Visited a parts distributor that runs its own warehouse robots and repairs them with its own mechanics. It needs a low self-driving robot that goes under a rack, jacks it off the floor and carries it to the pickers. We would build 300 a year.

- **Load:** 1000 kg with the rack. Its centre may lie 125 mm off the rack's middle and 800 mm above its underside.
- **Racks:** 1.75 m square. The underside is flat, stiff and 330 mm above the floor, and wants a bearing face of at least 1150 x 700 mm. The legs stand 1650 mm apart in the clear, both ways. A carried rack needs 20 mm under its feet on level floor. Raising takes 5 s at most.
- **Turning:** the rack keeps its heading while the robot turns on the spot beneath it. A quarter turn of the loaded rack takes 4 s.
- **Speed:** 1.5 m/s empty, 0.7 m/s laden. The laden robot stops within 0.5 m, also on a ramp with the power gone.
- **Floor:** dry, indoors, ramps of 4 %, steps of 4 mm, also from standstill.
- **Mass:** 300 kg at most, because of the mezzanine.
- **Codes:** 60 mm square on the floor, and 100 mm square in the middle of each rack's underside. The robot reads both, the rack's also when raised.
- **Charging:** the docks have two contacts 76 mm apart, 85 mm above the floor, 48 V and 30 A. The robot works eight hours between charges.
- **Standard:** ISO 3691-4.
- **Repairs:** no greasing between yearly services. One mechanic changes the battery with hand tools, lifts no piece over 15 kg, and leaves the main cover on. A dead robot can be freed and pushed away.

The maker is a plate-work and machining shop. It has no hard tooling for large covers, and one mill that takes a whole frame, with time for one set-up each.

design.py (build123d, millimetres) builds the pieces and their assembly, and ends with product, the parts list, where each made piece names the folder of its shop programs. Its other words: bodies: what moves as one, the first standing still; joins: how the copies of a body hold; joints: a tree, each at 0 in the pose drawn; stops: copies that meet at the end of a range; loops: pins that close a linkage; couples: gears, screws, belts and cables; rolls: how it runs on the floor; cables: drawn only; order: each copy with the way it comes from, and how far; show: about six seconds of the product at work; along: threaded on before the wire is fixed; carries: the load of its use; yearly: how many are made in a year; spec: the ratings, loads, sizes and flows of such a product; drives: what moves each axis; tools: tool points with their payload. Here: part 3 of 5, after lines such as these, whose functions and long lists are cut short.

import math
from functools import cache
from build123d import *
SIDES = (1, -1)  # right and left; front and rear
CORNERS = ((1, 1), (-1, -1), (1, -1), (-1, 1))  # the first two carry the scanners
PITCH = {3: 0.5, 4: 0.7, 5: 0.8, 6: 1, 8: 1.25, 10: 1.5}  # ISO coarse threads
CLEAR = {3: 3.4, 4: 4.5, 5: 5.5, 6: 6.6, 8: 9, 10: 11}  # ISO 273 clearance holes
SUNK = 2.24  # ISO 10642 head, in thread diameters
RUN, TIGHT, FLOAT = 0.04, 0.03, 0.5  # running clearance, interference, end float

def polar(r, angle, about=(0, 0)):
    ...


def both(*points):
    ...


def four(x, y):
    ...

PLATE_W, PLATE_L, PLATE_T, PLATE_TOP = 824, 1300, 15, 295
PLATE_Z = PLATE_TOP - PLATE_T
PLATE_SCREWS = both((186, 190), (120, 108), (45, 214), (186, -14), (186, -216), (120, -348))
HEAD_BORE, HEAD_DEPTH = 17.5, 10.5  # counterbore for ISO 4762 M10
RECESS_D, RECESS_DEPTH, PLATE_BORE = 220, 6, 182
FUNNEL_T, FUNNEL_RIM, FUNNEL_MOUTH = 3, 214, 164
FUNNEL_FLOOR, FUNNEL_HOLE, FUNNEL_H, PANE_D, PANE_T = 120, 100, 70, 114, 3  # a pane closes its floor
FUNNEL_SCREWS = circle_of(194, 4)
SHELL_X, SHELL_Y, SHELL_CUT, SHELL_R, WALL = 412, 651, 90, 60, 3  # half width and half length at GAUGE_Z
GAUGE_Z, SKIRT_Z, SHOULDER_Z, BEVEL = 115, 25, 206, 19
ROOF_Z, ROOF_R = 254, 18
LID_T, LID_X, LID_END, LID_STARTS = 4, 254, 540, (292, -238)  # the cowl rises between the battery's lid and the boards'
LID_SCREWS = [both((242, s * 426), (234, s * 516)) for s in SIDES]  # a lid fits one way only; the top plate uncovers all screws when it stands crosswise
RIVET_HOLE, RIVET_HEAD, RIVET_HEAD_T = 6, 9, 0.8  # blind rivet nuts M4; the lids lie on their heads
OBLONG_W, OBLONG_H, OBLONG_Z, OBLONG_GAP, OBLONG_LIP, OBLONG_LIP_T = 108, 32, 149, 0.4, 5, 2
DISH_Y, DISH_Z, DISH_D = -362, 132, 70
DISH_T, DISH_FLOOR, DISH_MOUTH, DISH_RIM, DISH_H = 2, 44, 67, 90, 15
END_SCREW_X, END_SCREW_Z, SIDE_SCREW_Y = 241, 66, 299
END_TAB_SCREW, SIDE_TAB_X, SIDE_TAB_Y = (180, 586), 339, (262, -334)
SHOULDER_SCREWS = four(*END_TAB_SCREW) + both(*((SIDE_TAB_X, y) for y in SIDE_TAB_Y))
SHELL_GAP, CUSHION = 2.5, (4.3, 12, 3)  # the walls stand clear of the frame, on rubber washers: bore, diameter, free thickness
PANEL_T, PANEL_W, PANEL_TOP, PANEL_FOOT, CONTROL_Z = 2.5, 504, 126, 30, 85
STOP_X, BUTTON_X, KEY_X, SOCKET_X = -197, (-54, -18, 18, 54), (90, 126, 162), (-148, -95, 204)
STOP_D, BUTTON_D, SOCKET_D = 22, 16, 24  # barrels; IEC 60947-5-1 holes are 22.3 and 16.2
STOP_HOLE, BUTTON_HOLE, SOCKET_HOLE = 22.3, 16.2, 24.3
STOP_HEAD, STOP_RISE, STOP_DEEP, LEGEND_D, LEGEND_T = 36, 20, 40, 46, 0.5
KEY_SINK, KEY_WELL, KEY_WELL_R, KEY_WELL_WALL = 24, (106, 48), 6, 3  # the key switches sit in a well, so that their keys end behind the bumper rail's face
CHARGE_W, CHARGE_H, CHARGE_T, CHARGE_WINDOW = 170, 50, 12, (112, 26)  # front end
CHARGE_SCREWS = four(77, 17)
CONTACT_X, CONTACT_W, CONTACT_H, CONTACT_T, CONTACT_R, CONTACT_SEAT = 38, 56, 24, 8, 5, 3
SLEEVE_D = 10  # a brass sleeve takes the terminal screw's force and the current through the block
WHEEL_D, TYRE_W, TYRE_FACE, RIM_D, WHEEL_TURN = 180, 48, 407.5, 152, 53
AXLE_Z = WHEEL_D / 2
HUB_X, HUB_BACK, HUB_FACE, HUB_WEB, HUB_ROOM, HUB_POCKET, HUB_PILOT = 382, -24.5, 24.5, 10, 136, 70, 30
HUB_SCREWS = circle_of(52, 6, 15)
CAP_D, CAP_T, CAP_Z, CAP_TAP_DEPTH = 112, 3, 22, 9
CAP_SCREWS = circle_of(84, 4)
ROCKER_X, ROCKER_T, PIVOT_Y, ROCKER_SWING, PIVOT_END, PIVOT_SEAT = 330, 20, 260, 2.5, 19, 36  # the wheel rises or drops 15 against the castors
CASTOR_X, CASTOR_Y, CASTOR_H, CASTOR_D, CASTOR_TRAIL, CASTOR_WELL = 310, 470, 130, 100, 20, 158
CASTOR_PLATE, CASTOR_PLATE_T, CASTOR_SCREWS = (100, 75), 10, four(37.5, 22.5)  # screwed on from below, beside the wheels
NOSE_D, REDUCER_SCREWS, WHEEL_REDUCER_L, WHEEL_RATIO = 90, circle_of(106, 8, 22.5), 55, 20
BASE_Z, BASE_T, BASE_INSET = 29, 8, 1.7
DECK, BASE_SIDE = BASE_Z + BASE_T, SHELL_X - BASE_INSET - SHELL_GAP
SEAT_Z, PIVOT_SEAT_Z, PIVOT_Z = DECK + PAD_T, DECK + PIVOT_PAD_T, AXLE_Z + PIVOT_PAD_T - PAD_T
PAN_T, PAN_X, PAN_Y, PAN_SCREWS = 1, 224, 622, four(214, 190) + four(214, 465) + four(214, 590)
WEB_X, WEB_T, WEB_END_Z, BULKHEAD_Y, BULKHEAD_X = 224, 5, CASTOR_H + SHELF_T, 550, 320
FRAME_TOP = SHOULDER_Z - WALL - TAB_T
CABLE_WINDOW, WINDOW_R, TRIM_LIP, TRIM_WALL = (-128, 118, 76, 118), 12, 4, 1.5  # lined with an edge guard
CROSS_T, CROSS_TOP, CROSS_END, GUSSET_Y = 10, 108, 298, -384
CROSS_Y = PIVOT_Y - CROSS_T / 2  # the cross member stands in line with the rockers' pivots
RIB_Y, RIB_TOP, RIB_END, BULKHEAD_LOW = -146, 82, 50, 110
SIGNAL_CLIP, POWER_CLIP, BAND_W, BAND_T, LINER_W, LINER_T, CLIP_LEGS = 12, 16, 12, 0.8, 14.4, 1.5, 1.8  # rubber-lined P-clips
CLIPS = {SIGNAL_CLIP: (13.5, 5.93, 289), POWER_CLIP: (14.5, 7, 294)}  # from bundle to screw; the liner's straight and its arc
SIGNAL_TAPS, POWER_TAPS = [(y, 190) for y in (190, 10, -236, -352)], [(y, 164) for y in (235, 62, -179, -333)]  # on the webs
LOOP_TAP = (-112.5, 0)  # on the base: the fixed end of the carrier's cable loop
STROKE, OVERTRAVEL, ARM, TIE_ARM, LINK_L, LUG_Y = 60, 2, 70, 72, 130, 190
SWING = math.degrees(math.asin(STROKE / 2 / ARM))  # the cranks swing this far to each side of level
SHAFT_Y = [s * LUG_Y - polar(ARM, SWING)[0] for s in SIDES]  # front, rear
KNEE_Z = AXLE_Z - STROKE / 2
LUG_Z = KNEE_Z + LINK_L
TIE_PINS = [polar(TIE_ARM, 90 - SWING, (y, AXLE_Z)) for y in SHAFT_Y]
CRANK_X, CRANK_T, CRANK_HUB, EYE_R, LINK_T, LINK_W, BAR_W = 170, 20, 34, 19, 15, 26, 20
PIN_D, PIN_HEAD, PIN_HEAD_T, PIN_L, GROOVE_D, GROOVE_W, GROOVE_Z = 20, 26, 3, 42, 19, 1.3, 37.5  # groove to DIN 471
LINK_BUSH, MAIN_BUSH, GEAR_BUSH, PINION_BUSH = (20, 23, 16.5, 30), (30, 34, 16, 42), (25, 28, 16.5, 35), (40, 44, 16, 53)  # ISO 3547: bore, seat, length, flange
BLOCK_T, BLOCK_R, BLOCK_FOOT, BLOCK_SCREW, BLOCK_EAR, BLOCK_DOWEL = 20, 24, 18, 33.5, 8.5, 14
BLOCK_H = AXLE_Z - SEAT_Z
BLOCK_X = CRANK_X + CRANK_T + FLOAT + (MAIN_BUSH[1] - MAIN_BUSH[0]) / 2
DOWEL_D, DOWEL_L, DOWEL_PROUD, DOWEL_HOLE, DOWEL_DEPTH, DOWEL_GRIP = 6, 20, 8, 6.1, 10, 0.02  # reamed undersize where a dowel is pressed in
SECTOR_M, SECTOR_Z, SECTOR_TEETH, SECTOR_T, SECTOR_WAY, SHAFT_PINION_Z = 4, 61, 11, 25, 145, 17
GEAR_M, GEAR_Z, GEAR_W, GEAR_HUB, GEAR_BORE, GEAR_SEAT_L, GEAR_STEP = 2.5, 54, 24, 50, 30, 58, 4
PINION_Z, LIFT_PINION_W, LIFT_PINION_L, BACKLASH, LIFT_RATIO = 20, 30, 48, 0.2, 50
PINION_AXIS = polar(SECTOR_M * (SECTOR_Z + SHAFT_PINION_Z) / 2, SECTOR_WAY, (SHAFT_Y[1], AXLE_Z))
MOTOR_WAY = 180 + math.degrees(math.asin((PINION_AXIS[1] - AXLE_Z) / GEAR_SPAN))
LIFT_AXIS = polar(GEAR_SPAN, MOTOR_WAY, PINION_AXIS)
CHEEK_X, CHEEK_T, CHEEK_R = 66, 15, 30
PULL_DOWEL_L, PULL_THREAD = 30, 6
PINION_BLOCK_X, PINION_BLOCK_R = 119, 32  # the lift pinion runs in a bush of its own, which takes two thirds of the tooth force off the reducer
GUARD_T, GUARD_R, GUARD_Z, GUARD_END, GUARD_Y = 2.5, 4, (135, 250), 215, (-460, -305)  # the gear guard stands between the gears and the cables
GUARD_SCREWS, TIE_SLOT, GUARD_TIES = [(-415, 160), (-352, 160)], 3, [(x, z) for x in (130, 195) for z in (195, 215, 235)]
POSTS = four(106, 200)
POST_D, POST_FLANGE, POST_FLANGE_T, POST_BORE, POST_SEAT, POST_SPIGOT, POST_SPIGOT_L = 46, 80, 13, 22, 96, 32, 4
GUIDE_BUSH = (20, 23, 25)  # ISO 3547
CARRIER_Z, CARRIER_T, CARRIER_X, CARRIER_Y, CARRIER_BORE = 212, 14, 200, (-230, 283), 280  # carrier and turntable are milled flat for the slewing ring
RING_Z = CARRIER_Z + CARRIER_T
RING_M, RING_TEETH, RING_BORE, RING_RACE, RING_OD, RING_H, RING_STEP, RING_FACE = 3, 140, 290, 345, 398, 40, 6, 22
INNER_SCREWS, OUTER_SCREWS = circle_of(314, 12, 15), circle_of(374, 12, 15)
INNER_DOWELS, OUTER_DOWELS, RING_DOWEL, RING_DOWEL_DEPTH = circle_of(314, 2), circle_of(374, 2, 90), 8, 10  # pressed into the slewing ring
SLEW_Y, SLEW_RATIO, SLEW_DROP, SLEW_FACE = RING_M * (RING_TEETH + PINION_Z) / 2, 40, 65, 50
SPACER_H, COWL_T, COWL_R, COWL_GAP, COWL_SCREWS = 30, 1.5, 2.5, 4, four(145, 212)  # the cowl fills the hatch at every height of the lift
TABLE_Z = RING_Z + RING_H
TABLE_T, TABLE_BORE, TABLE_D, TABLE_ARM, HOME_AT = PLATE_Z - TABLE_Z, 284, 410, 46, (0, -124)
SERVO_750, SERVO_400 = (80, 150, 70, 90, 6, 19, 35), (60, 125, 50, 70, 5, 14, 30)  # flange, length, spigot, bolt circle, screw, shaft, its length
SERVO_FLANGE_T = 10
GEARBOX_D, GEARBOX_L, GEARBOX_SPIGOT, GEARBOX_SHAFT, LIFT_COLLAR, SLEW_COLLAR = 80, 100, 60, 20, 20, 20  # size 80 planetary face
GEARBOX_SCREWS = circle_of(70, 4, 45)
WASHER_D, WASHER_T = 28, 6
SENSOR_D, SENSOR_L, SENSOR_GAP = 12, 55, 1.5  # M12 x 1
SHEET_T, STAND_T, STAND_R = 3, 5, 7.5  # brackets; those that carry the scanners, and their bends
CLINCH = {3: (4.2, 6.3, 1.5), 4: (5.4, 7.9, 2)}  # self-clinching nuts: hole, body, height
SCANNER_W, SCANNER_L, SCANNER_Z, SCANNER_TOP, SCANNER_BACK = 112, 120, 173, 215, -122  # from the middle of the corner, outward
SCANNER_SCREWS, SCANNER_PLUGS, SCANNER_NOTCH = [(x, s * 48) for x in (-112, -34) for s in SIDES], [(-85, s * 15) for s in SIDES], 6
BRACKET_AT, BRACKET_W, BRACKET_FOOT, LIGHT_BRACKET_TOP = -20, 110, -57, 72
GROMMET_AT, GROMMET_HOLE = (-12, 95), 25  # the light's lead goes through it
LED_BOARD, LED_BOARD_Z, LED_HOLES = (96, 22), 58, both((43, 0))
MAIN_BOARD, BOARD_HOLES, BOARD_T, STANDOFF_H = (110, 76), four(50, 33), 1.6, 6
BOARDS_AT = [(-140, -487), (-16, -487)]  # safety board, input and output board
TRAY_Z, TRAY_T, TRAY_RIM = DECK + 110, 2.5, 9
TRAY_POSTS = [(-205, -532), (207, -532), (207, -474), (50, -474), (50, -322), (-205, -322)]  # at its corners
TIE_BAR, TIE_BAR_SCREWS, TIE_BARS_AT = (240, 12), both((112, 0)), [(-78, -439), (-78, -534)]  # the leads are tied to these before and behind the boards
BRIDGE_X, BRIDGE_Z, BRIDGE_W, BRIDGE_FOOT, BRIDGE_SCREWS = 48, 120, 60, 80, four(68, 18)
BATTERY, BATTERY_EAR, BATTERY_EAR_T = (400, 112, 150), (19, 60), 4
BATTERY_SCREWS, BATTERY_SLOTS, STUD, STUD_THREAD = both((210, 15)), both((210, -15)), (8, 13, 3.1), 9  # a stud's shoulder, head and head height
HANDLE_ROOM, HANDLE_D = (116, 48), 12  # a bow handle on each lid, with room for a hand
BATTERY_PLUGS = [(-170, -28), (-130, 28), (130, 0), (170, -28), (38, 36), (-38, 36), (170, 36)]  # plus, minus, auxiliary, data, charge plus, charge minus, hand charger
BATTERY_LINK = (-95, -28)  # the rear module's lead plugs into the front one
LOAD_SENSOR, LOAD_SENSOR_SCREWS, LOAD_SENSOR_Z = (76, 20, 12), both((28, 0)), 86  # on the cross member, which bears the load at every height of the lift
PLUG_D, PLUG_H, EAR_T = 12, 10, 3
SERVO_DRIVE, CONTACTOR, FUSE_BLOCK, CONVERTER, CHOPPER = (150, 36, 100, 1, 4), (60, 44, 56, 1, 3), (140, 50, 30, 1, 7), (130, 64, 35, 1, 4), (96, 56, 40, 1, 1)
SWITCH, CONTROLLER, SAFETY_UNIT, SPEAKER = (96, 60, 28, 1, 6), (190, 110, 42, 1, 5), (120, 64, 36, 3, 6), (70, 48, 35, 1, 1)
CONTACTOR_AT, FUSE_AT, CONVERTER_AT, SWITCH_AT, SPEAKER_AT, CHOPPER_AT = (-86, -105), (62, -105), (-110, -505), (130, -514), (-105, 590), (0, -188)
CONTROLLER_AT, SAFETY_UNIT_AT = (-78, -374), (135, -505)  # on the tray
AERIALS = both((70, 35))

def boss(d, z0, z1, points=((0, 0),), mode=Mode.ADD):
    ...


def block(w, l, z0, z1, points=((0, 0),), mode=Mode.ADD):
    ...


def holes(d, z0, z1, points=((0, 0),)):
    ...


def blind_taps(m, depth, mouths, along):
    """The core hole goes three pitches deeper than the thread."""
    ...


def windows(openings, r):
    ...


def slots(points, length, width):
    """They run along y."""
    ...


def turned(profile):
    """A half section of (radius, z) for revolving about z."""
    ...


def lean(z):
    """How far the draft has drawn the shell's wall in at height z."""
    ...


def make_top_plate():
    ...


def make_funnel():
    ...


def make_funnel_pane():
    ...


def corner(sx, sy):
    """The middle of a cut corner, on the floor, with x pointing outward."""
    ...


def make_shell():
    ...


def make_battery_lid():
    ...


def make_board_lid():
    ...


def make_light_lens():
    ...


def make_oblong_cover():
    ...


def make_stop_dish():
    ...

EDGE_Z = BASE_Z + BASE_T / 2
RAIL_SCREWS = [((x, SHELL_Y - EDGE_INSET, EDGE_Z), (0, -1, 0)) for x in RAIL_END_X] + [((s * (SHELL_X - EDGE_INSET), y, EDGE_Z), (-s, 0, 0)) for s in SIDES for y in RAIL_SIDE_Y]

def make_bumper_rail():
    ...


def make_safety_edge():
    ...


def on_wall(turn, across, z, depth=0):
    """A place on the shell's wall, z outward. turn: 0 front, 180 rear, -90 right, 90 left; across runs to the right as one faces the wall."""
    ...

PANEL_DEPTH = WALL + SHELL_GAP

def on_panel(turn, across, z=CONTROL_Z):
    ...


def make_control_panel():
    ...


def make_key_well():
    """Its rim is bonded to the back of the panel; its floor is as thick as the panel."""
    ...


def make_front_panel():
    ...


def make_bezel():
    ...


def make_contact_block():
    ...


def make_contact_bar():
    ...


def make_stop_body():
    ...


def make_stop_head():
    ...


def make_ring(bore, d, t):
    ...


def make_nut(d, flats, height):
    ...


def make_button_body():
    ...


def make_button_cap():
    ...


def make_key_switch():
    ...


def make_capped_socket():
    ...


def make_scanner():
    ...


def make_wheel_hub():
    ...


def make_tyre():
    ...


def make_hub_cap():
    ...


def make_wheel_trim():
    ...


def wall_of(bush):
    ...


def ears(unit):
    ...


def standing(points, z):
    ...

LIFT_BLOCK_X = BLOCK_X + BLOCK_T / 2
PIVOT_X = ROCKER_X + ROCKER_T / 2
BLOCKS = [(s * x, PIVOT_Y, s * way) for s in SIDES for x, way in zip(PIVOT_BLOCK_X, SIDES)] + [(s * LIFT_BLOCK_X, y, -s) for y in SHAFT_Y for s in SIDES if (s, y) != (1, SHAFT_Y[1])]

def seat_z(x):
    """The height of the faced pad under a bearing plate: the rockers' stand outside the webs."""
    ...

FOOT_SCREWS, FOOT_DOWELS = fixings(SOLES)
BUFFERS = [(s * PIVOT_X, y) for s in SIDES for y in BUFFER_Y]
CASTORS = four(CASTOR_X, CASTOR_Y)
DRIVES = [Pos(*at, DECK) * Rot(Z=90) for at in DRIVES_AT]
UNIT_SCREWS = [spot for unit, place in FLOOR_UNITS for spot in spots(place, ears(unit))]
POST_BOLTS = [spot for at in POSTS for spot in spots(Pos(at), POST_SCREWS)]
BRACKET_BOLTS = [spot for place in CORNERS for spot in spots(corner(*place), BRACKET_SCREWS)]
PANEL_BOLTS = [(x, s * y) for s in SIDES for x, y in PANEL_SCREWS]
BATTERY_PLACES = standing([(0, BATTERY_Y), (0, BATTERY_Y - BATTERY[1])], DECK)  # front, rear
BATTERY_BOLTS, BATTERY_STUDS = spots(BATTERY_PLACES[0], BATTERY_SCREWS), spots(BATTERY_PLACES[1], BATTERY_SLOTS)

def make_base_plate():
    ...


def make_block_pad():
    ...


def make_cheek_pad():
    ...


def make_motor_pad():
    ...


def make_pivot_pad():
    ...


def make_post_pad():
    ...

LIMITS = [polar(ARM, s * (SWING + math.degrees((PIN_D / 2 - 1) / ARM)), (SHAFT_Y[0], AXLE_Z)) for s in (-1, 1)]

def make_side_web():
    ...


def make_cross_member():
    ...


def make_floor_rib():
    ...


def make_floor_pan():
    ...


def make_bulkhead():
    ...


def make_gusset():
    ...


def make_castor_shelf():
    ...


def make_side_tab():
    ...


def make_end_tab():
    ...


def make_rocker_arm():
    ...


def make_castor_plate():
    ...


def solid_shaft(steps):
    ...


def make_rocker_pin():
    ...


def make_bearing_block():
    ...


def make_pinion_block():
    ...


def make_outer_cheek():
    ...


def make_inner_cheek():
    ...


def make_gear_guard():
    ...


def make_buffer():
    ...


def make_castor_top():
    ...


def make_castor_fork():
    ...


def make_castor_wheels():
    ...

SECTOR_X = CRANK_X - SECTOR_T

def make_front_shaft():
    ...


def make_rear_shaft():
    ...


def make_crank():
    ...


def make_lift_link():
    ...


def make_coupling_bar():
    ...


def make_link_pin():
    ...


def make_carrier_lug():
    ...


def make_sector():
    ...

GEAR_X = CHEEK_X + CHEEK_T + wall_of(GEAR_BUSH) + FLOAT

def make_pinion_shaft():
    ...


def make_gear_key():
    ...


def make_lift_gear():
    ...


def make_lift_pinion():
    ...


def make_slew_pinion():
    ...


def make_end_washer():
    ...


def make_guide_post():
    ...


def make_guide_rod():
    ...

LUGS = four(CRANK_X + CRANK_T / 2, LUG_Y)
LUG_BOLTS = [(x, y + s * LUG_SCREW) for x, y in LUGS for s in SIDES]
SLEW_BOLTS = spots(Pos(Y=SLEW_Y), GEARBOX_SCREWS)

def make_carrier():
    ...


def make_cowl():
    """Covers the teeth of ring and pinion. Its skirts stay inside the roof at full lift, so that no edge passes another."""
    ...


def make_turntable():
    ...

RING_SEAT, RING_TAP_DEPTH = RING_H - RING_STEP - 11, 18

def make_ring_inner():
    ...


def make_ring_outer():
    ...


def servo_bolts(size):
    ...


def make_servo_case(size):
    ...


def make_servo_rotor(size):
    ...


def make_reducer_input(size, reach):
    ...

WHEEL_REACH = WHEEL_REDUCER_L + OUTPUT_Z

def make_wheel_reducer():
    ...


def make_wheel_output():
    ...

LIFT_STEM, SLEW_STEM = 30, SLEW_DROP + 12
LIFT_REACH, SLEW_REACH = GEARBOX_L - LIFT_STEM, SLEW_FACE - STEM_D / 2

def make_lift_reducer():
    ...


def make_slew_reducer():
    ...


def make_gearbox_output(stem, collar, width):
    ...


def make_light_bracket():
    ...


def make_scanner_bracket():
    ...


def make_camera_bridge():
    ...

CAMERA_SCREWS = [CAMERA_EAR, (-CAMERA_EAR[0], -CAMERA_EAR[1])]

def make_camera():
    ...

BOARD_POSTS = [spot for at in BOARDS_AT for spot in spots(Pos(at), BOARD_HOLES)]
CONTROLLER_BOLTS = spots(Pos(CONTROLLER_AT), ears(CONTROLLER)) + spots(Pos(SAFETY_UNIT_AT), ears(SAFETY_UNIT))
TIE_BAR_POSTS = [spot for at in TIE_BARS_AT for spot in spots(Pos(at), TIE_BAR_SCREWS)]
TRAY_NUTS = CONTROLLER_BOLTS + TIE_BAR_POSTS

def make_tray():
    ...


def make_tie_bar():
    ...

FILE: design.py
def bare_board(size, fixings):
    with BuildPart() as board:
        extrude(windows([(0, 0, *size)], 2), BOARD_T)
        holes(3.2, 0, BOARD_T, fixings)
    return board.part


@cache
def make_light_board():
    return bare_board(LED_BOARD, LED_HOLES)


@cache
def make_safety_board():
    return bare_board(MAIN_BOARD, BOARD_HOLES)


@cache
def make_io_board():
    return bare_board(MAIN_BOARD, BOARD_HOLES)


def sockets(unit):
    length, width, height, rows, each = unit
    return [((k - (each - 1) / 2) * length / each, ((rows - 1) / 2 - row) * (width // rows), height + PLUG_H) for row in range(rows) for k in range(each)]


@cache
def make_boxed_unit(unit):
    length, width, height, *_ = unit
    with BuildPart() as box:
        extrude(windows([(0, 0, length, width)], 3), height)
        extrude(windows([(0, 0, length + 26, min(width, 30))], 4), EAR_T)
        holes(CLEAR[4], 0, EAR_T, ears(unit))
        boss(PLUG_D, height, height + PLUG_H, [s[:2] for s in sockets(unit)])
        if unit in (SERVO_DRIVE, CONVERTER, CONTROLLER, CHOPPER):  # cooling ribs
            block(3, 6, 8, height - 5, [(x * 8, s * width / 2) for x in range(-int(length / 20), int(length / 20) + 1) for s in SIDES], Mode.SUBTRACT)
        if unit == CONTROLLER:
            boss(9, height, height + 50, AERIALS)
    return box.part


def battery_module(plugs):
    """Each ear has a hole for a screw, and a slot that slides onto a stud."""
    across, along, height = BATTERY
    with BuildPart() as battery:
        extrude(windows([(0, 0, across, along)], 8), height)
        extrude(windows([(0, 0, across + 2 * BATTERY_EAR[0], BATTERY_EAR[1])], 3), BATTERY_EAR_T)
        holes(CLEAR[6], 0, BATTERY_EAR_T, BATTERY_SCREWS)
        extrude(slots([(x, y - BATTERY_EAR[1] / 4) for x, y in BATTERY_SLOTS], BATTERY_EAR[1] / 2 + STUD[0] + FLOAT, STUD[0] + FLOAT), BATTERY_EAR_T, mode=Mode.SUBTRACT)
        boss(2 * PLUG_D, height, height + PLUG_H, plugs)
        reach, top = (HANDLE_ROOM[0] + HANDLE_D) / 2, height + HANDLE_ROOM[1] + HANDLE_D / 2
        with BuildLine(Plane.XZ) as bow:
            FilletPolyline((-reach, height), (-reach, top), (reach, top), (reach, height), radius=1.5 * HANDLE_D)
        with BuildSketch(Plane((-reach, 0, height))):
            Circle(HANDLE_D / 2)
        sweep(path=bow.line)
    return battery.part


@cache
def make_front_battery():
    return battery_module([*BATTERY_PLUGS, BATTERY_LINK])


@cache
def make_rear_battery():
    return battery_module([BATTERY_LINK])


LOAD_SENSOR_PLUG = (LOAD_SENSOR[0] / 2 + PLUG_H, 0, LOAD_SENSOR[2] / 2)


@cache
def make_load_sensor():
    length, width, height = LOAD_SENSOR
    with BuildPart() as sensor:
        extrude(windows([(0, 0, length, width)], 3), height)
        block(length / 2, width, 0, 1, mode=Mode.SUBTRACT)  # it bears on its two ends only
        holes(CLEAR[6], 0, height, LOAD_SENSOR_SCREWS)
        with Locations(Plane(LOAD_SENSOR_PLUG, z_dir=(1, 0, 0))):
            boss(PLUG_D - 4, -PLUG_H, 0)
    return sensor.part


@cache
def make_sensor():
    with BuildPart() as sensor:
        boss(SENSOR_D, 10 - SENSOR_L, 0)
        boss(SENSOR_D - 2, -SENSOR_L, 10 - SENSOR_L)
    return sensor.part


# ================================================================ standard parts
def hex_socket(flats, z0, z1):
    with BuildSketch(Plane.XY.offset(z0)) as section:
        RegularPolygon(flats / 2, 6, major_radius=False)
    extrude(section.sketch, z1 - z0, mode=Mode.SUBTRACT)


def shank(d, length):
    return [(0, -length), (0.4 * d, -length), (d / 2, 0.1 * d - length)]


@cache
def make_cap_screw(d, length):  # ISO 4762
    head, key = {4: (7, 3), 5: (8.5, 4), 6: (10, 5), 8: (13, 6), 10: (16, 8)}[d]
    with BuildPart() as screw:
        revolve(turned(shank(d, length) + [(d / 2, 0), (head / 2, 0), (head / 2, 0.9 * d), (head / 2 - 0.1 * d, d), (0, d)]), Axis.Z)
        hex_socket(key, 0.45 * d, d)
    return screw.part


@cache
def make_button_screw(d, length):  # ISO 7380
    head, key = {3: (5.7, 2), 4: (7.6, 2.5), 5: (9.5, 3), 6: (10.5, 4)}[d]
    with BuildPart() as screw:
        revolve(turned(shank(d, length) + [(d / 2, 0), (head / 2, 0), (head / 2, 0.1 * d), (0.3 * head, 0.55 * d, 0.4 * d), (0, 0.55 * d)]), Axis.Z)
        hex_socket(key, 0.2 * d, d)
    return screw.part


@cache
def make_flanged_screw(length):  # ISO 7380-2 M4
    with BuildPart() as screw:
        add(make_button_screw(4, length))
        add(make_ring(4, 9.4, 0.8))
    return screw.part


@cache
def make_sunk_screw(d, length):  # ISO 10642
    with BuildPart() as screw:
        revolve(turned(shank(d, length) + [(d / 2, (1 - SUNK) * d / 2), (SUNK * d / 2, 0), (0, 0)]), Axis.Z)
        hex_socket({3: 2, 4: 2.5, 5: 3, 6: 4, 10: 6}[d], -0.44 * d, 0)
    return screw.part


@cache
def make_lock_nut():  # ISO 10511 M4
    with BuildPart() as nut:
        add(make_nut(4, 7, 3.2))
        revolve(turned([(2, 3.2), (3.3, 3.2), (2.8, 5), (2, 5)]), Axis.Z)
    return nut.part


@cache
def make_clinch_nut(d):
    hole, body, height = CLINCH[d]
    with BuildPart() as nut:
        boss(body, 0, height)
        boss(hole, -0.9, 0)
        holes(d, -0.9, height)
    return nut.part


@cache
def make_rivet_nut():
    with BuildPart() as nut:
        boss(RIVET_HEAD, 0, RIVET_HEAD_T)
        boss(RIVET_HOLE - 0.1, -10, 0)
        holes(4, -10, 0)
        holes(4.7, -5.5, RIVET_HEAD_T)
    return nut.part


@cache
def make_clip_band(d):
    """The bundle runs along y over the origin; the screw is on the side of +x."""
    reach, r, bend = CLIPS[d][0], d / 2 + LINER_T + BAND_T / 2, 1.5 + BAND_T / 2
    middle, upper = r + BAND_T / 2, CLIP_LEGS - BAND_T / 2
    fall = math.degrees(math.asin((middle - upper - bend) / (r + bend)))
    knee, end = polar(r + bend, fall)[0], reach + BAND_W / 2
    with BuildPart() as band:
        with BuildLine(Plane.XZ) as path:
            Line((end, BAND_T / 2), (0, BAND_T / 2))
            CenterArc((0, middle), r, -90, -270 - fall)
            CenterArc((knee, upper + bend), bend, 180 - fall, 90 + fall)
            Line((knee, upper), (end, upper))
        with BuildSketch(Plane((end, 0, BAND_T / 2), x_dir=(0, 1, 0), z_dir=(-1, 0, 0))):
            Rectangle(BAND_W, BAND_T)
        sweep(path=path.line)
        holes(5.3, 0, CLIP_LEGS, [(reach, 0)])
        fillet(band.edges().filter_by(Axis.Z).group_by(Axis.X)[-1], 0.4 * BAND_W)
    return band.part


@cache
def make_clip_liner(d):
    _, straight, arc = CLIPS[d]
    with BuildPart() as liner:
        with BuildSketch(Plane.YZ) as channel:
            with Locations((0, LINER_T / 2)):
                Rectangle(LINER_W, 2 * BAND_T + LINER_T)
            with Locations((0, BAND_T / 2)):
                Rectangle(BAND_W + 0.1, BAND_T + 0.1, mode=Mode.SUBTRACT)
            with Locations((0, -0.5)):
                Rectangle(BAND_W - 4, 1.2, mode=Mode.SUBTRACT)
        extrude(amount=straight)
        revolve(channel.sketch, Axis((0, 0, d / 2 + LINER_T + BAND_T), (0, 1, 0)), arc)
        split(bisect_by=Plane.XY)
    return liner.part


@cache
def make_grommet():
    bore, hole, flange = GROMMET_HOLE / 2 - TRIM_WALL, GROMMET_HOLE / 2, GROMMET_HOLE / 2 + 2.5
    half = [(bore, TRIM_WALL, 0.4), (flange, TRIM_WALL, 0.8), (flange, 0), (hole, 0)]
    with BuildPart() as grommet:
        revolve(turned(half + [(r, -STAND_T - z, *rest) for r, z, *rest in half[::-1]]), Axis.Z)
    return grommet.part


def cable_window(grow):
    y, z, along, high = CABLE_WINDOW
    return windows([(y, z, along + 2 * grow, high + 2 * grow)], WINDOW_R + grow)


@cache
def make_edge_guard():
    with BuildPart() as guard:
        for z in (-TRIM_WALL, WEB_T):
            extrude(Pos(Z=z) * cable_window(TRIM_LIP), TRIM_WALL)
        extrude(cable_window(0), WEB_T)
        extrude(cable_window(-TRIM_WALL), 2 * WEB_T, both=True, mode=Mode.SUBTRACT)
    return guard.part


@cache
def make_dowel(d, length):  # ISO 2338
    with BuildPart() as pin:
        revolve(solid_shaft([(d, 0, length)]), Axis.Z)
    return pin.part


@cache
def make_pull_dowel():  # ISO 8735, with an M4 thread for the puller
    with BuildPart() as pin:
        add(make_dowel(DOWEL_D, PULL_DOWEL_L))
        blind_taps(4, PULL_THREAD, [(0, 0, PULL_DOWEL_L)], (0, 0, -1))
    return pin.part


@cache
def make_battery_stud():  # DIN 923 M6
    shoulder, head, head_t = STUD
    with BuildPart() as stud:
        revolve(turned(shank(6, STUD_THREAD) + [(3, 0), (shoulder / 2, 0), (shoulder / 2, BATTERY_EAR_T + 0.1), (head / 2, BATTERY_EAR_T + 0.1), (head / 2, BATTERY_EAR_T + head_t, 0.5), (0, BATTERY_EAR_T + head_t)]), Axis.Z)
        block(head, 1.6, BATTERY_EAR_T + head_t / 2, BATTERY_EAR_T + head_t, mode=Mode.SUBTRACT)
    return stud.part


@cache
def make_standoff(d, flats, length, stud, depth):
    with BuildPart() as standoff:
        with BuildSketch():
            RegularPolygon(flats / 2, 6, major_radius=False)
        extrude(amount=length)
        boss(d, -stud, 0)
        holes(d, length - depth, length)
    return standoff.part


@cache
def make_flanged_bush(size):
    bore, seat, length, flange = size
    wall = wall_of(size)
    with BuildPart() as bush:
        revolve(turned([(bore / 2, wall - length), (seat / 2 - 0.3, wall - length), (seat / 2, wall - length + 0.8), (seat / 2, 0), (flange / 2, 0), (flange / 2, wall), (bore / 2, wall, 0.9 * wall)]), Axis.Z)
    return bush.part


@cache
def make_circlip():  # DIN 471, 20 x 1.2
    inner = GROOVE_D / 2
    with BuildPart() as clip:
        with BuildSketch():
            with Locations((0, 0.5)):
                Circle(inner + 2.1)
            with Locations((0, -inner)):
                Rectangle(11.6, 8)
            Circle(inner + 4, mode=Mode.INTERSECT)
            Circle(inner, mode=Mode.SUBTRACT)
            Rectangle(3.6, 2 * inner, align=(Align.CENTER, Align.MAX), mode=Mode.SUBTRACT)
        extrude(amount=1.2)
        holes(2, 0, 1.2, both((3.8, -10.9)))
    return clip.part


# ================================================================ places
def along_x(x, y, z, way=1, turn=0):
    """z of the piece points along way * x; its x lies turn degrees above +y."""
    return Plane((x, y, z), x_dir=(0, *polar(1, turn)), z_dir=(way, 0, 0)).location


def lengthwise(s, x, t, y=0, z=0, turn=0):
    """A plate of thickness t, upright along the body, whose inner face is x out on side s."""
    return along_x(x if s > 0 else -x - t, y, z, 1, turn)


def crosswise(y, t):
    return Plane.XZ.offset(-y - t).location


def meshed(turn, teeth, way, mate):
    """How far a gear of mate teeth is turned, to mesh with one that is turned by turn and sees it in the direction way."""
    return way + 180 + 180 / mate - (turn - way) * teeth / mate


SECTOR_TURN = SECTOR_WAY - SWING
GEAR_TURN = meshed(SECTOR_TURN, SECTOR_Z, SECTOR_WAY, SHAFT_PINION_Z)
LINK_X, BAR_X = CRANK_X + CRANK_T + FLOAT + wall_of(LINK_BUSH), CRANK_X - FLOAT - wall_of(LINK_BUSH) - LINK_T
LEGS = [(s, y) for y in (LUG_Y, -LUG_Y) for s in SIDES]  # front right, front left, rear right, rear left
PINS = ([along_x(s * CRANK_X, y, z, s) for z in (KNEE_Z, LUG_Z) for s, y in LEGS]
        + [along_x(s * (CRANK_X + CRANK_T), y, z, -s) for y, z in TIE_PINS for s in SIDES])  # knees, lugs, coupling bars
HUBS = [along_x(s * HUB_X, 0, AXLE_Z, s, WHEEL_TURN) for s in SIDES]
WHEEL_FACES = [along_x(s * ROCKER_X, 0, AXLE_Z, s) for s in SIDES]

LIFT_FACE, SLEW_FACE_AT = along_x(CHEEK_X, *LIFT_AXIS), Pos(0, SLEW_Y, CARRIER_Z)
LIFT_OUT = LIFT_FACE * Rot(Z=meshed(GEAR_TURN, GEAR_Z, MOTOR_WAY, PINION_Z))
SLEW_OUT = SLEW_FACE_AT * Rot(Z=meshed(0, RING_TEETH, 90, PINION_Z))
BIG_SERVOS = [*(along_x(s * (ROCKER_X - WHEEL_REDUCER_L), 0, AXLE_Z, s, 180) for s in SIDES), LIFT_FACE * Pos(Z=-GEARBOX_L)]
SMALL_SERVO = Plane((0, SLEW_Y - SLEW_FACE, CARRIER_Z - SLEW_DROP), x_dir=(-1, 0, 0), z_dir=(0, 1, 0)).location
PINION_ENDS = [LIFT_OUT * Pos(Z=LIFT_COLLAR + LIFT_PINION_L), SLEW_OUT * Pos(Z=SLEW_COLLAR + RING_FACE)]
SENSORS = [*(along_x(-CRANK_X - PIN_L - SENSOR_GAP, y, z) for y, z in LIMITS), Pos(*HOME_AT, TABLE_Z - SENSOR_GAP)]
CAMERAS = [Pos(Z=BRIDGE_Z), Pos(Z=BRIDGE_Z - SHEET_T) * Rot(Y=180)]
LIGHTS = [corner(*c) * along_x(BRACKET_AT + STANDOFF_H, 0, LED_BOARD_Z) for c in CORNERS]
MAIN_BOARDS = standing(BOARDS_AT, TRAY_Z + TRAY_T + STANDOFF_H)
BOARD_SEATS = [place * Pos(x, y) for place in LIGHTS for x, y in LED_HOLES] + [place * Pos(x, y) for place in MAIN_BOARDS for x, y in BOARD_HOLES]
DISHES = [on_wall(-90 * s, s * DISH_Y, DISH_Z, WALL + DISH_H) for s in SIDES]
PANEL_STOPS = [on_panel(turn, STOP_X) for turn in (180, 0)]
STOPS = DISHES + [place * Pos(Z=LEGEND_T) for place in PANEL_STOPS]
BUTTONS, KEYS, SOCKETS = ([on_panel(180, x) * Pos(Z=-sunk) for x in row] for row, sunk in ((BUTTON_X, 0), (KEY_X, KEY_SINK), (SOCKET_X, 0)))
CHARGER = on_panel(0, 0)
CONTACTS = [CHARGER * Pos(s * CONTACT_X, 0, CHARGE_T - CONTACT_SEAT) for s in SIDES]
TERMINALS = [place * Pos(Z=CONTACT_SEAT - CHARGE_T - 1.6) for place in CONTACTS]
FUNNEL_TOP = PLATE_TOP - RECESS_DEPTH + FUNNEL_T
SIGNAL_CLIPS = [along_x(s * (WEB_X + WEB_T), y, z, s, 90) for s in SIDES for y, z in SIGNAL_TAPS]
POWER_CLIPS = [along_x(s * (WEB_X + WEB_T), y, z, s, 90) for s, taps in zip(SIDES, (POWER_TAPS, POWER_TAPS[:2])) for y, z in taps] + [Pos(*LOOP_TAP, DECK) * Rot(Z=180)]
END_SEATS = [on_panel(turn, s * END_SCREW_X, END_SCREW_Z) for turn in (180, 0) for s in SIDES]
SIDE_SEATS = [along_x(s * BASE_SIDE, y * SIDE_SCREW_Y, EDGE_Z, s) for s in SIDES for y in SIDES]
SPACERS = standing(COWL_SCREWS, RING_Z) + standing(TIE_BAR_POSTS, TRAY_Z + TRAY_T)
LID_SEATS = standing(LID_SCREWS[0] + LID_SCREWS[1], ROOF_Z)
CONTROLLER_PLACE, SAFETY_UNIT_PLACE = standing((CONTROLLER_AT, SAFETY_UNIT_AT), TRAY_Z + TRAY_T)
LOAD_SENSOR_PLACE = Plane((0, CROSS_Y + CROSS_T, LOAD_SENSOR_Z), x_dir=(1, 0, 0), z_dir=(0, 1, 0)).location

if __name__ == "__main__":
    assembly = Compound(children=[
        # welded frame
        Pos(Z=BASE_Z) * make_base_plate(),  # Base plate-1
        *[lengthwise(s, WEB_X, WEB_T) * make_side_web() for s in SIDES],  # Side web
        crosswise(CROSS_Y, CROSS_T) * make_cross_member(),  # Cross member-1
        crosswise(RIB_Y, WEB_T) * make_floor_rib(),  # Floor rib-1
        *[Rot(Z=a) * crosswise(BULKHEAD_Y, WEB_T) * make_bulkhead() for a in (0, 180)],  # Bulkhead
        *[Pos(Y=GUSSET_Y - WEB_T / 2) * Rot(Z=a) * crosswise(-WEB_T / 2, WEB_T) * make_gusset() for a in (0, 180)],  # Gusset
        *[Pos(s * CASTOR_X, -CASTOR_Y, CASTOR_H) * Rot(Z=90 - 90 * s) * make_castor_shelf() for s in SIDES],  # Castor shelf
        *[Pos(s * SIDE_TAB_X, y, FRAME_TOP) * Rot(Z=90 - 90 * s) * make_side_tab() for y in SIDE_TAB_Y for s in SIDES],  # Side tab
        *[Pos(x, y, FRAME_TOP) * Rot(Z=math.copysign(90, y)) * make_end_tab() for x, y in four(*END_TAB_SCREW)],  # End tab
        *[Pos(s * PIVOT_X, PIVOT_Y, DECK) * Rot(Z=90 - 90 * s) * make_pivot_pad() for s in SIDES],  # Pivot pad
        *[Pos(x, y, DECK) * Rot(Z=90 + 90 * way) * make_block_pad() for x, y, way in BLOCKS[4:]],  # Block pad
        Pos(Z=DECK) * make_cheek_pad(),  # Cheek pad-1
        Pos(Z=DECK) * make_motor_pad(),  # Motor pad-1
        *[Pos(x, y, DECK) * Rot(Z=180 * (x < 0)) * make_post_pad() for x, y in POSTS],  # Post pad
        *[Pos(x, y, seat_z(x) + DOWEL_PROUD - DOWEL_L) * make_dowel(DOWEL_D, DOWEL_L) for x, y in FOOT_DOWELS[:-2]],  # Foot dowel
        *[place * make_pull_dowel() for place in standing(FOOT_DOWELS[-2:], SEAT_Z + BLOCK_FOOT - PULL_DOWEL_L)],  # Pull dowel
        *[along_x(x - BLOCK_T / 2, y, seat_z(x)) * make_bearing_block() for x, y, _ in BLOCKS],  # Bearing block
        *[along_x(x + way * BLOCK_T / 2, y, seat_z(x) + BLOCK_H, way) * make_flanged_bush(MAIN_BUSH) for x, y, way in BLOCKS + [(LIFT_BLOCK_X, SHAFT_Y[1], -1)]],  # Main bush
        *[place * make_cap_screw(8, 35) for place in standing(FOOT_SCREWS[:8], PIVOT_SEAT_Z + BLOCK_FOOT)],  # Pivot screw
        *[place * make_cap_screw(8, 30) for place in standing(FOOT_SCREWS[8:], SEAT_Z + BLOCK_FOOT)],  # Foot screw
        Pos(Z=BASE_Z - PAN_T) * make_floor_pan(),  # Floor pan-1
        *[place * Rot(X=180) * make_button_screw(4, 8) for place in standing(PAN_SCREWS, BASE_Z - PAN_T)],  # Pan screw
        # rockers and wheels
        *[lengthwise(s, ROCKER_X, ROCKER_T) * make_rocker_arm() for s in SIDES],  # Rocker arm
        *[place * make_castor_plate() for place in standing(CASTORS[:2], CASTOR_H)],  # Castor plate
        *[along_x(s * ROCKER_X, PIVOT_Y, PIVOT_Z, s) * make_rocker_pin() for s in SIDES],  # Rocker pin
        *[place * make_buffer() for place in standing(BUFFERS, DECK)],  # Buffer
        *[place * make_wheel_reducer() for place in BIG_SERVOS[:2]],  # Wheel reducer
        *[place * make_reducer_input(SERVO_750, WHEEL_REACH) for place in BIG_SERVOS[:2]],  # Wheel reducer input
        *[hub * Pos(Z=ROCKER_X - HUB_X) * make_wheel_output() for hub in HUBS],  # Wheel reducer output
        *[face * Pos(x, y, ROCKER_T) * make_cap_screw(6, 30) for face in WHEEL_FACES for x, y in REDUCER_SCREWS],  # Reducer screw
        *[place * make_servo_case(SERVO_750) for place in BIG_SERVOS],  # Servo motor
        *[place * make_servo_rotor(SERVO_750) for place in BIG_SERVOS],  # Servo rotor
        *[place * Pos(x, y, -SERVO_FLANGE_T) * Rot(X=180) * make_cap_screw(6, 20) for place in BIG_SERVOS for x, y in servo_bolts(SERVO_750)],  # Motor screw
        *[hub * make_wheel_hub() for hub in HUBS],  # Wheel hub
        *[hub * make_tyre() for hub in HUBS],  # Tyre
        *[hub * Pos(x, y, HUB_WEB) * make_cap_screw(8, 25) for hub in HUBS for x, y in HUB_SCREWS],  # Wheel screw
        *[hub * Pos(Z=CAP_Z) * make_hub_cap() for hub in HUBS],  # Hub cap
        *[hub * Pos(x, y, CAP_Z + CAP_T) * make_sunk_screw(3, 10) for hub in HUBS for x, y in CAP_SCREWS],  # Hub cap screw
        *[along_x(s * (HUB_X + HUB_FACE), 0, AXLE_Z, s, a) * make_wheel_trim() for s in SIDES for a in (0, 180)],  # Wheel trim
        *[place * make_castor_top() for place in standing(CASTORS, 0)],  # Castor top
        *[place * make_castor_fork() for place in standing(CASTORS, 0)],  # Castor fork
        *[along_x(x, y - CASTOR_TRAIL, CASTOR_D / 2) * make_castor_wheels() for x, y in CASTORS],  # Castor wheels
        *[Pos(at) * place * Rot(X=180) * make_cap_screw(8, 20) for at in CASTORS for place in standing(CASTOR_SCREWS, CASTOR_H - CASTOR_PLATE_T)],  # Castor screw
        # lift linkage
        along_x(0, SHAFT_Y[0], AXLE_Z, 1, -SWING) * make_front_shaft(),  # Front shaft-1
        along_x(0, SHAFT_Y[1], AXLE_Z, 1, -SWING) * make_rear_shaft(),  # Rear shaft-1
        *[lengthwise(s, CRANK_X, CRANK_T, y, AXLE_Z, -SWING) * make_crank() for y in SHAFT_Y for s in SIDES],  # Crank
        *[lengthwise(s, LINK_X, LINK_T, y, KNEE_Z, 90) * make_lift_link() for s, y in LEGS],  # Lift link
        *[lengthwise(s, BAR_X, LINK_T, *TIE_PINS[1]) * make_coupling_bar() for s in SIDES],  # Coupling bar
        *[lengthwise(s, CRANK_X, CRANK_T, y, LUG_Z) * make_carrier_lug() for s, y in LEGS],  # Carrier lug
        *[place * make_link_pin() for place in PINS],  # Link pin
        *[place * Pos(Z=LINK_X - CRANK_X) * Rot(X=180) * make_flanged_bush(LINK_BUSH) for place in PINS],  # Link bush
        *[place * Pos(Z=GROOVE_Z + 0.05) * make_circlip() for place in PINS],  # Circlip
        # lift drive
        along_x(SECTOR_X, SHAFT_Y[1], AXLE_Z, 1, SECTOR_TURN) * make_sector(),  # Sector-1
        along_x(0, *PINION_AXIS, 1, GEAR_TURN) * make_pinion_shaft(),  # Pinion shaft-1
        along_x(0, *PINION_AXIS, 1, GEAR_TURN) * make_gear_key(),  # Gear key-1
        along_x(GEAR_X, *PINION_AXIS, 1, GEAR_TURN) * make_lift_gear(),  # Lift gear-1
        along_x(BLOCK_X, SHAFT_Y[1], SEAT_Z) * make_outer_cheek(),  # Outer cheek-1
        along_x(CHEEK_X, LIFT_AXIS[0], SEAT_Z) * make_inner_cheek(),  # Inner cheek-1
        along_x(PINION_BLOCK_X, LIFT_AXIS[0], SEAT_Z) * make_pinion_block(),  # Pinion block-1
        along_x(PINION_BLOCK_X, *LIFT_AXIS, -1) * make_flanged_bush(PINION_BUSH),  # Pinion bush-1
        Location() * make_gear_guard(),  # Gear guard-1
        *[along_x(CHEEK_X - GUARD_T, y, z, -1) * make_button_screw(4, 10) for y, z in GUARD_SCREWS],  # Guard screw
        *[along_x(x, *PINION_AXIS, way) * make_flanged_bush(GEAR_BUSH) for x, way in ((BLOCK_X, -1), (CHEEK_X + CHEEK_T, 1))],  # Gear bush
        BIG_SERVOS[2] * make_lift_reducer(),  # Lift reducer-1
        BIG_SERVOS[2] * make_reducer_input(SERVO_750, LIFT_REACH),  # Lift reducer input-1
        LIFT_OUT * make_gearbox_output(LIFT_STEM, LIFT_COLLAR, LIFT_PINION_L),  # Lift reducer output-1
        *[LIFT_FACE * Pos(x, y, CHEEK_T) * make_button_screw(6, 25) for x, y in GEARBOX_SCREWS],  # Lift reducer screw
        LIFT_OUT * Pos(Z=LIFT_COLLAR) * make_lift_pinion(),  # Lift pinion-1
        *[place * make_end_washer() for place in PINION_ENDS],  # End washer
        *[place * Pos(Z=WASHER_T) * make_sunk_screw(6, 16) for place in PINION_ENDS],  # End screw
        # guides and carrier
        *[place * make_guide_post() for place in standing(POSTS, SEAT_Z)],  # Guide post
        *[place * make_cap_screw(8, 25) for place in standing(POST_BOLTS, SEAT_Z + POST_FLANGE_T)],  # Post screw
        *[place * make_ring(*GUIDE_BUSH) for z in (CARRIER_Z - POST_SEAT, CARRIER_Z - GUIDE_BUSH[2] - 1) for place in standing(POSTS, z)],  # Guide bush
        Pos(Z=CARRIER_Z) * make_carrier(),  # Carrier-1
        *[place * make_guide_rod() for place in standing(POSTS, CARRIER_Z)],  # Guide rod
        *[place * make_ring(8.4, 23, 4) for place in standing(POSTS, RING_Z)],  # Rod washer
        *[place * make_cap_screw(8, 20) for place in standing(POSTS, RING_Z + 4)],  # Rod screw
        *[place * make_cap_screw(8, 25) for place in standing(LUG_BOLTS, RING_Z)],  # Lug screw
        *[place * make_dowel(DOWEL_D, DOWEL_L) for place in standing(LUGS, RING_Z - DOWEL_L)],  # Lug dowel
        *[place * make_sensor() for place in SENSORS],  # Proximity switch
        *[place * make_nut(SENSOR_D, 18, 6) for place in (*(along_x(-WEB_X - WEB_T, y, z, -1) for y, z in LIMITS), Pos(*HOME_AT, RING_Z))],  # Switch nut
        # turntable
        Pos(Z=RING_Z) * make_ring_inner(),  # Slewing inner ring-1
        Pos(Z=RING_Z) * make_ring_outer(),  # Slewing outer ring-1
        *[place * make_dowel(RING_DOWEL, 20) for place in standing(INNER_DOWELS, RING_Z + RING_DOWEL_DEPTH - 20)],  # Ring dowel
        *[place * make_cap_screw(10, 35) for place in standing(INNER_SCREWS, RING_Z + RING_SEAT)],  # Ring screw
        SMALL_SERVO * make_slew_reducer(),  # Slew reducer-1
        SMALL_SERVO * make_reducer_input(SERVO_400, SLEW_REACH),  # Slew reducer input-1
        SLEW_OUT * make_gearbox_output(SLEW_STEM, SLEW_COLLAR, RING_FACE),  # Slew reducer output-1
        *[place * make_button_screw(6, 25) for place in standing(SLEW_BOLTS, RING_Z)],  # Slew reducer screw
        SMALL_SERVO * make_servo_case(SERVO_400),  # Slew motor-1
        SMALL_SERVO * make_servo_rotor(SERVO_400),  # Slew rotor-1
        *[SMALL_SERVO * Pos(x, y, -SERVO_FLANGE_T) * Rot(X=180) * make_cap_screw(5, 20) for x, y in servo_bolts(SERVO_400)],  # Slew motor screw
        SLEW_OUT * Pos(Z=SLEW_COLLAR) * make_slew_pinion(),  # Slew pinion-1
        *[place * make_standoff(4, 7, SPACER_H, 8, 10) for place in SPACERS],  # Spacer
        Location() * make_cowl(),  # Cowl-1
        *[place * Pos(Z=SPACER_H + t) * make_button_screw(4, 8) for place, t in zip(SPACERS, [COWL_T] * 4 + [TRAY_T] * 4)],  # Spacer screw
        Pos(Z=TABLE_Z) * make_turntable(),  # Turntable-1
        *[place * make_dowel(RING_DOWEL, 30) for place in standing(OUTER_DOWELS, TABLE_Z - RING_DOWEL_DEPTH)],  # Table dowel
        *[place * make_sunk_screw(10, 30) for place in standing(OUTER_SCREWS, PLATE_Z)],  # Table screw
        Pos(Z=PLATE_Z) * make_top_plate(),  # Top plate-1
        *[place * make_cap_screw(10, 16) for place in standing(PLATE_SCREWS, PLATE_TOP - HEAD_DEPTH)],  # Plate screw
        Pos(Z=FUNNEL_TOP - FUNNEL_H) * make_funnel(),  # Funnel-1
        Pos(Z=FUNNEL_TOP - FUNNEL_H) * make_funnel_pane(),  # Funnel pane-1
        *[place * make_sunk_screw(3, 10) for place in standing(FUNNEL_SCREWS, FUNNEL_TOP)],  # Funnel screw
        # electrics
        BATTERY_PLACES[0] * make_front_battery(),  # Battery-1
        BATTERY_PLACES[1] * make_rear_battery(),  # Second battery-1
        *[place * make_cap_screw(6, 12) for place in standing(BATTERY_BOLTS, DECK + BATTERY_EAR_T)],  # Battery screw
        *[place * make_battery_stud() for place in standing(BATTERY_STUDS, DECK)],  # Battery stud
        LOAD_SENSOR_PLACE * make_load_sensor(),  # Load sensor-1
        *[LOAD_SENSOR_PLACE * place * make_cap_screw(6, 20) for place in standing(LOAD_SENSOR_SCREWS, LOAD_SENSOR[2])],  # Load sensor screw
        *[place * make_boxed_unit(SERVO_DRIVE) for place in DRIVES],  # Servo drive
        Pos(*CONTACTOR_AT, DECK) * make_boxed_unit(CONTACTOR),  # Contactor-1
        Pos(*FUSE_AT, DECK) * make_boxed_unit(FUSE_BLOCK),  # Fuse block-1
        Pos(*CONVERTER_AT, DECK) * make_boxed_unit(CONVERTER),  # Converter-1
        Pos(*SWITCH_AT, DECK) * make_boxed_unit(SWITCH),  # Network hub-1
        Pos(*SPEAKER_AT, DECK) * make_boxed_unit(SPEAKER),  # Loudspeaker-1
        Pos(*CHOPPER_AT, DECK) * make_boxed_unit(CHOPPER),  # Brake chopper-1
        CONTROLLER_PLACE * make_boxed_unit(CONTROLLER),  # Controller-1
        SAFETY_UNIT_PLACE * make_boxed_unit(SAFETY_UNIT),  # Safety controller-1
        *[place * make_button_screw(4, 10) for place in standing(UNIT_SCREWS, DECK + EAR_T)],  # Unit screw
        *[place * make_button_screw(4, 8) for place in standing(CONTROLLER_BOLTS, TRAY_Z + TRAY_T + EAR_T)],  # Controller screw
        Location() * make_camera_bridge(),  # Camera bridge-1
        *[place * make_camera() for place in CAMERAS],  # Camera
        *[place * Pos(x, y, EAR_T) * make_button_screw(3, 6) for place in CAMERAS for x, y in CAMERA_SCREWS],  # Camera screw
        *[place * make_standoff(5, 8, TRAY_Z - DECK, BASE_T, 12) for place in standing(TRAY_POSTS, DECK)],  # Tray post
        Pos(Z=TRAY_Z) * make_tray(),  # Tray-1
        *[place * make_tie_bar() for place in standing(TIE_BARS_AT, TRAY_Z + TRAY_T + SPACER_H)],  # Tie bar
        *[place * Rot(X=180) * make_clinch_nut(3) for place in standing(BOARD_POSTS, TRAY_Z)],  # Small clinch nut
        *[place * Rot(X=180) * make_clinch_nut(4) for place in [p * Pos(Z=-PANEL_T) for p in END_SEATS] + standing(TRAY_NUTS, TRAY_Z)],  # Clinch nut
        *[corner(*c) * make_scanner_bracket() for c in CORNERS[:2]],  # Scanner bracket
        *[corner(*c) * make_light_bracket() for c in CORNERS[2:]],  # Light bracket
        *[place * make_button_screw(5, 10) for place in standing(BRIDGE_SCREWS + BRACKET_BOLTS[4:], DECK + SHEET_T) + standing(TRAY_POSTS, TRAY_Z + TRAY_T)],  # Bracket screw
        *[place * make_cap_screw(5, 12) for place in standing(BRACKET_BOLTS[:4], DECK + STAND_T)],  # Stand screw
        *[corner(*c) * along_x(BRACKET_AT, *GROMMET_AT) * make_grommet() for c in CORNERS[:2]],  # Grommet
        *[lengthwise(s, WEB_X, WEB_T) * make_edge_guard() for s in SIDES],  # Edge guard
        *[place * Pos(X=-CLIPS[SIGNAL_CLIP][0]) * make_clip_band(SIGNAL_CLIP) for place in SIGNAL_CLIPS],  # Signal clip band
        *[place * Pos(X=-CLIPS[SIGNAL_CLIP][0]) * make_clip_liner(SIGNAL_CLIP) for place in SIGNAL_CLIPS],  # Signal clip liner
        *[place * Pos(X=-CLIPS[POWER_CLIP][0]) * make_clip_band(POWER_CLIP) for place in POWER_CLIPS],  # Power clip band
        *[place * Pos(X=-CLIPS[POWER_CLIP][0]) * make_clip_liner(POWER_CLIP) for place in POWER_CLIPS],  # Power clip liner
        *[place * Pos(Z=CLIP_LEGS) * make_cap_screw(5, 8) for place in SIGNAL_CLIPS + POWER_CLIPS],  # Clip screw
        *[place * make_light_board() for place in LIGHTS],  # Light board
        MAIN_BOARDS[0] * make_safety_board(),  # Safety board-1
        MAIN_BOARDS[1] * make_io_board(),  # IO board-1
        *[place * Pos(Z=-STANDOFF_H) * make_standoff(3, 5.5, STANDOFF_H, 6, 4.5) for place in BOARD_SEATS],  # Standoff
        *[place * Pos(Z=BOARD_T) * make_button_screw(3, 5) for place in BOARD_SEATS],  # Board screw
        *[corner(*c) * make_scanner() for c in CORNERS[:2]],  # Scanner
        *[corner(*c) * place * make_cap_screw(4, 40) for c in CORNERS[:2] for place in standing(SCANNER_SCREWS, SCANNER_TOP - SCANNER_NOTCH)],  # Scanner screw
        # end panels
        Rot(Z=180) * make_control_panel(),  # Control panel-1
        on_panel(180, KEY_X[1]) * Pos(Z=-KEY_SINK - PANEL_T) * make_key_well(),  # Key well-1
        Location() * make_front_panel(),  # Front panel-1
        *[place * make_button_screw(4, 10) for place in standing(PANEL_BOLTS, DECK + PANEL_T)],  # Panel screw
        *[on_panel(turn, 0) * Pos(Y=-CONTROL_Z) * make_bezel() for turn in (180, 0)],  # Bezel
        *[place * make_stop_body() for place in STOPS],  # Stop button body
        *[place * make_stop_head() for place in STOPS],  # Stop button head
        *[place * Pos(Z=-t - 6) * make_nut(STOP_D, 27, 6) for place, t in zip(DISHES + PANEL_STOPS, (DISH_T, DISH_T, PANEL_T, PANEL_T))],  # Stop button nut
        *[place * make_ring(STOP_HOLE, LEGEND_D, LEGEND_T) for place in PANEL_STOPS],  # Yellow collar
        *[place * make_button_body() for place in BUTTONS[::3]],  # White button
        BUTTONS[1] * make_button_body(),  # Cyan button-1
        BUTTONS[2] * make_button_body(),  # Yellow button-1
        *[place * make_button_cap() for place in BUTTONS],  # Button cap
        *[place * make_key_switch() for place in KEYS],  # Key switch
        *[place * Pos(Z=-PANEL_T - 3) * make_nut(BUTTON_D, 19, 3) for place in BUTTONS + KEYS],  # Panel nut
        *[place * make_capped_socket() for place in SOCKETS],  # Capped socket
        *[place * Pos(Z=-PANEL_T - 4) * make_nut(SOCKET_D, 29, 4) for place in SOCKETS],  # Socket nut
        CHARGER * make_contact_block(),  # Contact block-1
        *[CHARGER * Pos(x, y, CHARGE_T) * make_button_screw(4, 20) for x, y in CHARGE_SCREWS],  # Block screw
        *[CHARGER * Pos(x, y, -PANEL_T) * Rot(X=180) * make_lock_nut() for x, y in CHARGE_SCREWS],  # Block nut
        *[place * make_contact_bar() for place in CONTACTS],  # Contact bar
        *[place * Pos(Z=1.6) * make_ring(6.4, SLEEVE_D, CHARGE_T - CONTACT_SEAT) for place in TERMINALS],  # Terminal sleeve
        *[place * make_ring(6.4, 18, 1.6) for place in TERMINALS],  # Terminal washer
        *[place * Rot(X=180) * make_cap_screw(6, 18) for place in TERMINALS],  # Terminal screw
        # bumpers and shell
        *[Rot(Z=a) * make_bumper_rail() for a in (0, 180)],  # Bumper rail
        *[Rot(Z=a) * Plane(mouth, z_dir=-Vector(way)).location * make_sunk_screw(4, 12) for a in (0, 180) for mouth, way in RAIL_SCREWS],  # Rail screw
        *[Rot(Z=a) * make_safety_edge() for a in (0, 180)],  # Safety edge
        Location() * make_shell(),  # Shell-1
        *[corner(*c) * corner(1, 1).inverse() * make_light_lens() for c in CORNERS],  # Light lens
        on_wall(180, 0, OBLONG_Z, WALL) * make_oblong_cover(),  # Oblong cover-1
        *[place * make_stop_dish() for place in DISHES],  # Stop dish

        *[place * Pos(Z=(SHELL_GAP - CUSHION[2]) / 2) * make_ring(*CUSHION) for place in SIDE_SEATS + END_SEATS],  # Cushion washer
        *[place * make_flanged_screw(12) for place in standing(SHOULDER_SCREWS, SHOULDER_Z)],  # Shoulder screw
        *[place * Pos(Z=SHELL_X - lean(EDGE_Z - 3) - BASE_SIDE) * make_flanged_screw(12) for place in SIDE_SEATS],  # Shell screw
        *[place * Pos(Z=PANEL_DEPTH) * make_flanged_screw(12) for place in END_SEATS],  # Shell end screw
        *[place * make_rivet_nut() for place in LID_SEATS],  # Rivet nut
        Pos(Z=ROOF_Z + RIVET_HEAD_T) * make_battery_lid(),  # Battery lid-1
        Pos(Z=ROOF_Z + RIVET_HEAD_T) * make_board_lid(),  # Board lid-1
        *[place * Pos(Z=RIVET_HEAD_T + LID_T) * make_sunk_screw(4, 16) for place in LID_SEATS],  # Lid screw
    ])


# ================================================================ product
def n(piece, *numbers):
    return [f"{piece}-{k}" for k in numbers]


def run(piece, first, last):
    return n(piece, *range(first, last + 1))


def made(folder, material, finish):
    return {"folder": folder, "material": material, "finish": finish}


def bought(name, material, finish, grams, threads=(), **more):
    return {"bought": name, "material": material, "finish": finish, "grams": grams, **({"threads": list(threads)} if threads else {}), **more}


def thread(d, z0, z1, points=((0, 0),), male=False, pitch=None, place=Location()):
    return [{"male": male, "d": d, "pitch": pitch or PITCH[d], "from": xyz(place, x, y, z0), "to": xyz(place, x, y, z1)} for x, y in points]


def xyz(place, x=0, y=0, z=0):
    return [round(v, 3) for v in (place * Pos(x, y, z)).position]


def aim(place, x=0, y=0, z=1):
    return [round(b - a, 6) for a, b in zip(place.position, (place * Pos(x, y, z)).position)]


def composite(size, grams):
    return bought("flanged composite bush {} x {} x {}, flange {}".format(*size), "mild steel strip with sintered bronze and PTFE lining", "tin-plated steel", grams)


def standard(name, finish="zinc steel"):
    return {"bought": name, "finish": finish}


S355, AL, AL_SHEET, DC01, CASE_STEEL, ALLOY = "structural steel S355", "aluminium 6061-T6", "aluminium 5052-H32", "steel DC01", "case-hardening steel 16MnCr5", "alloy steel 42CrMo4"
GREY, BLACK, FRAME_PAINT, BLACKED = "#85898c paint", "#262626 paint", "#34373a paint", "blackened steel"
SERVO = "servo motor 48 V 750 W, 2.39 N m, 3000 rpm rated, 3600 at most, 80 flange, with 24 V spring brake of 3.2 N m (500 J a stop) and absolute safety encoder"
SLEW_SERVO = "servo motor 48 V 400 W, 1.27 N m, 3000 rpm, 60 flange, with 24 V spring brake of 2 N m and absolute safety encoder"
WHEEL_GEARBOX = f"planetary wheel reducer {WHEEL_RATIO}:1, size 90, sealed flange output in taper roller bearings, 130 N m rated, 208 N m peak, 6 kN radial"
LIFT_GEARBOX, SLEW_GEARBOX = f"planetary reducer {LIFT_RATIO}:1, size 80, 120 N m rated, 192 N m peak, 4.8 kN radial", f"right-angle planetary reducer {SLEW_RATIO}:1, size 80, 110 N m, 4.8 kN radial"
SLEWING_RING = f"sealed four-point slewing ring {RING_BORE} x 426 x {RING_H}, {RING_TEETH} outer teeth module {RING_M}, 150 kN"
CASTOR = f"twin-wheel swivel castor, polyurethane {CASTOR_D} mm, plate 100 x 75, height {CASTOR_H}, 500 kg"
STOP = "emergency stop button 22 mm, 36 mm head, twist release, 2 NC"
BUTTON = "panel push button 16 mm, flush, momentary, 2 NO, 3 A, ring lit 24 V"
MODULE = "lithium iron phosphate battery 48 V 20 Ah, 40 A, with protection board, thermistors, fuse and a handle, {}"
CLIP = f"P-clip {{}} mm, band {BAND_W} wide, rubber-lined steel, M5"
BUTTON_THREAD = thread(BUTTON_D, 0, -14, male=True, pitch=1)
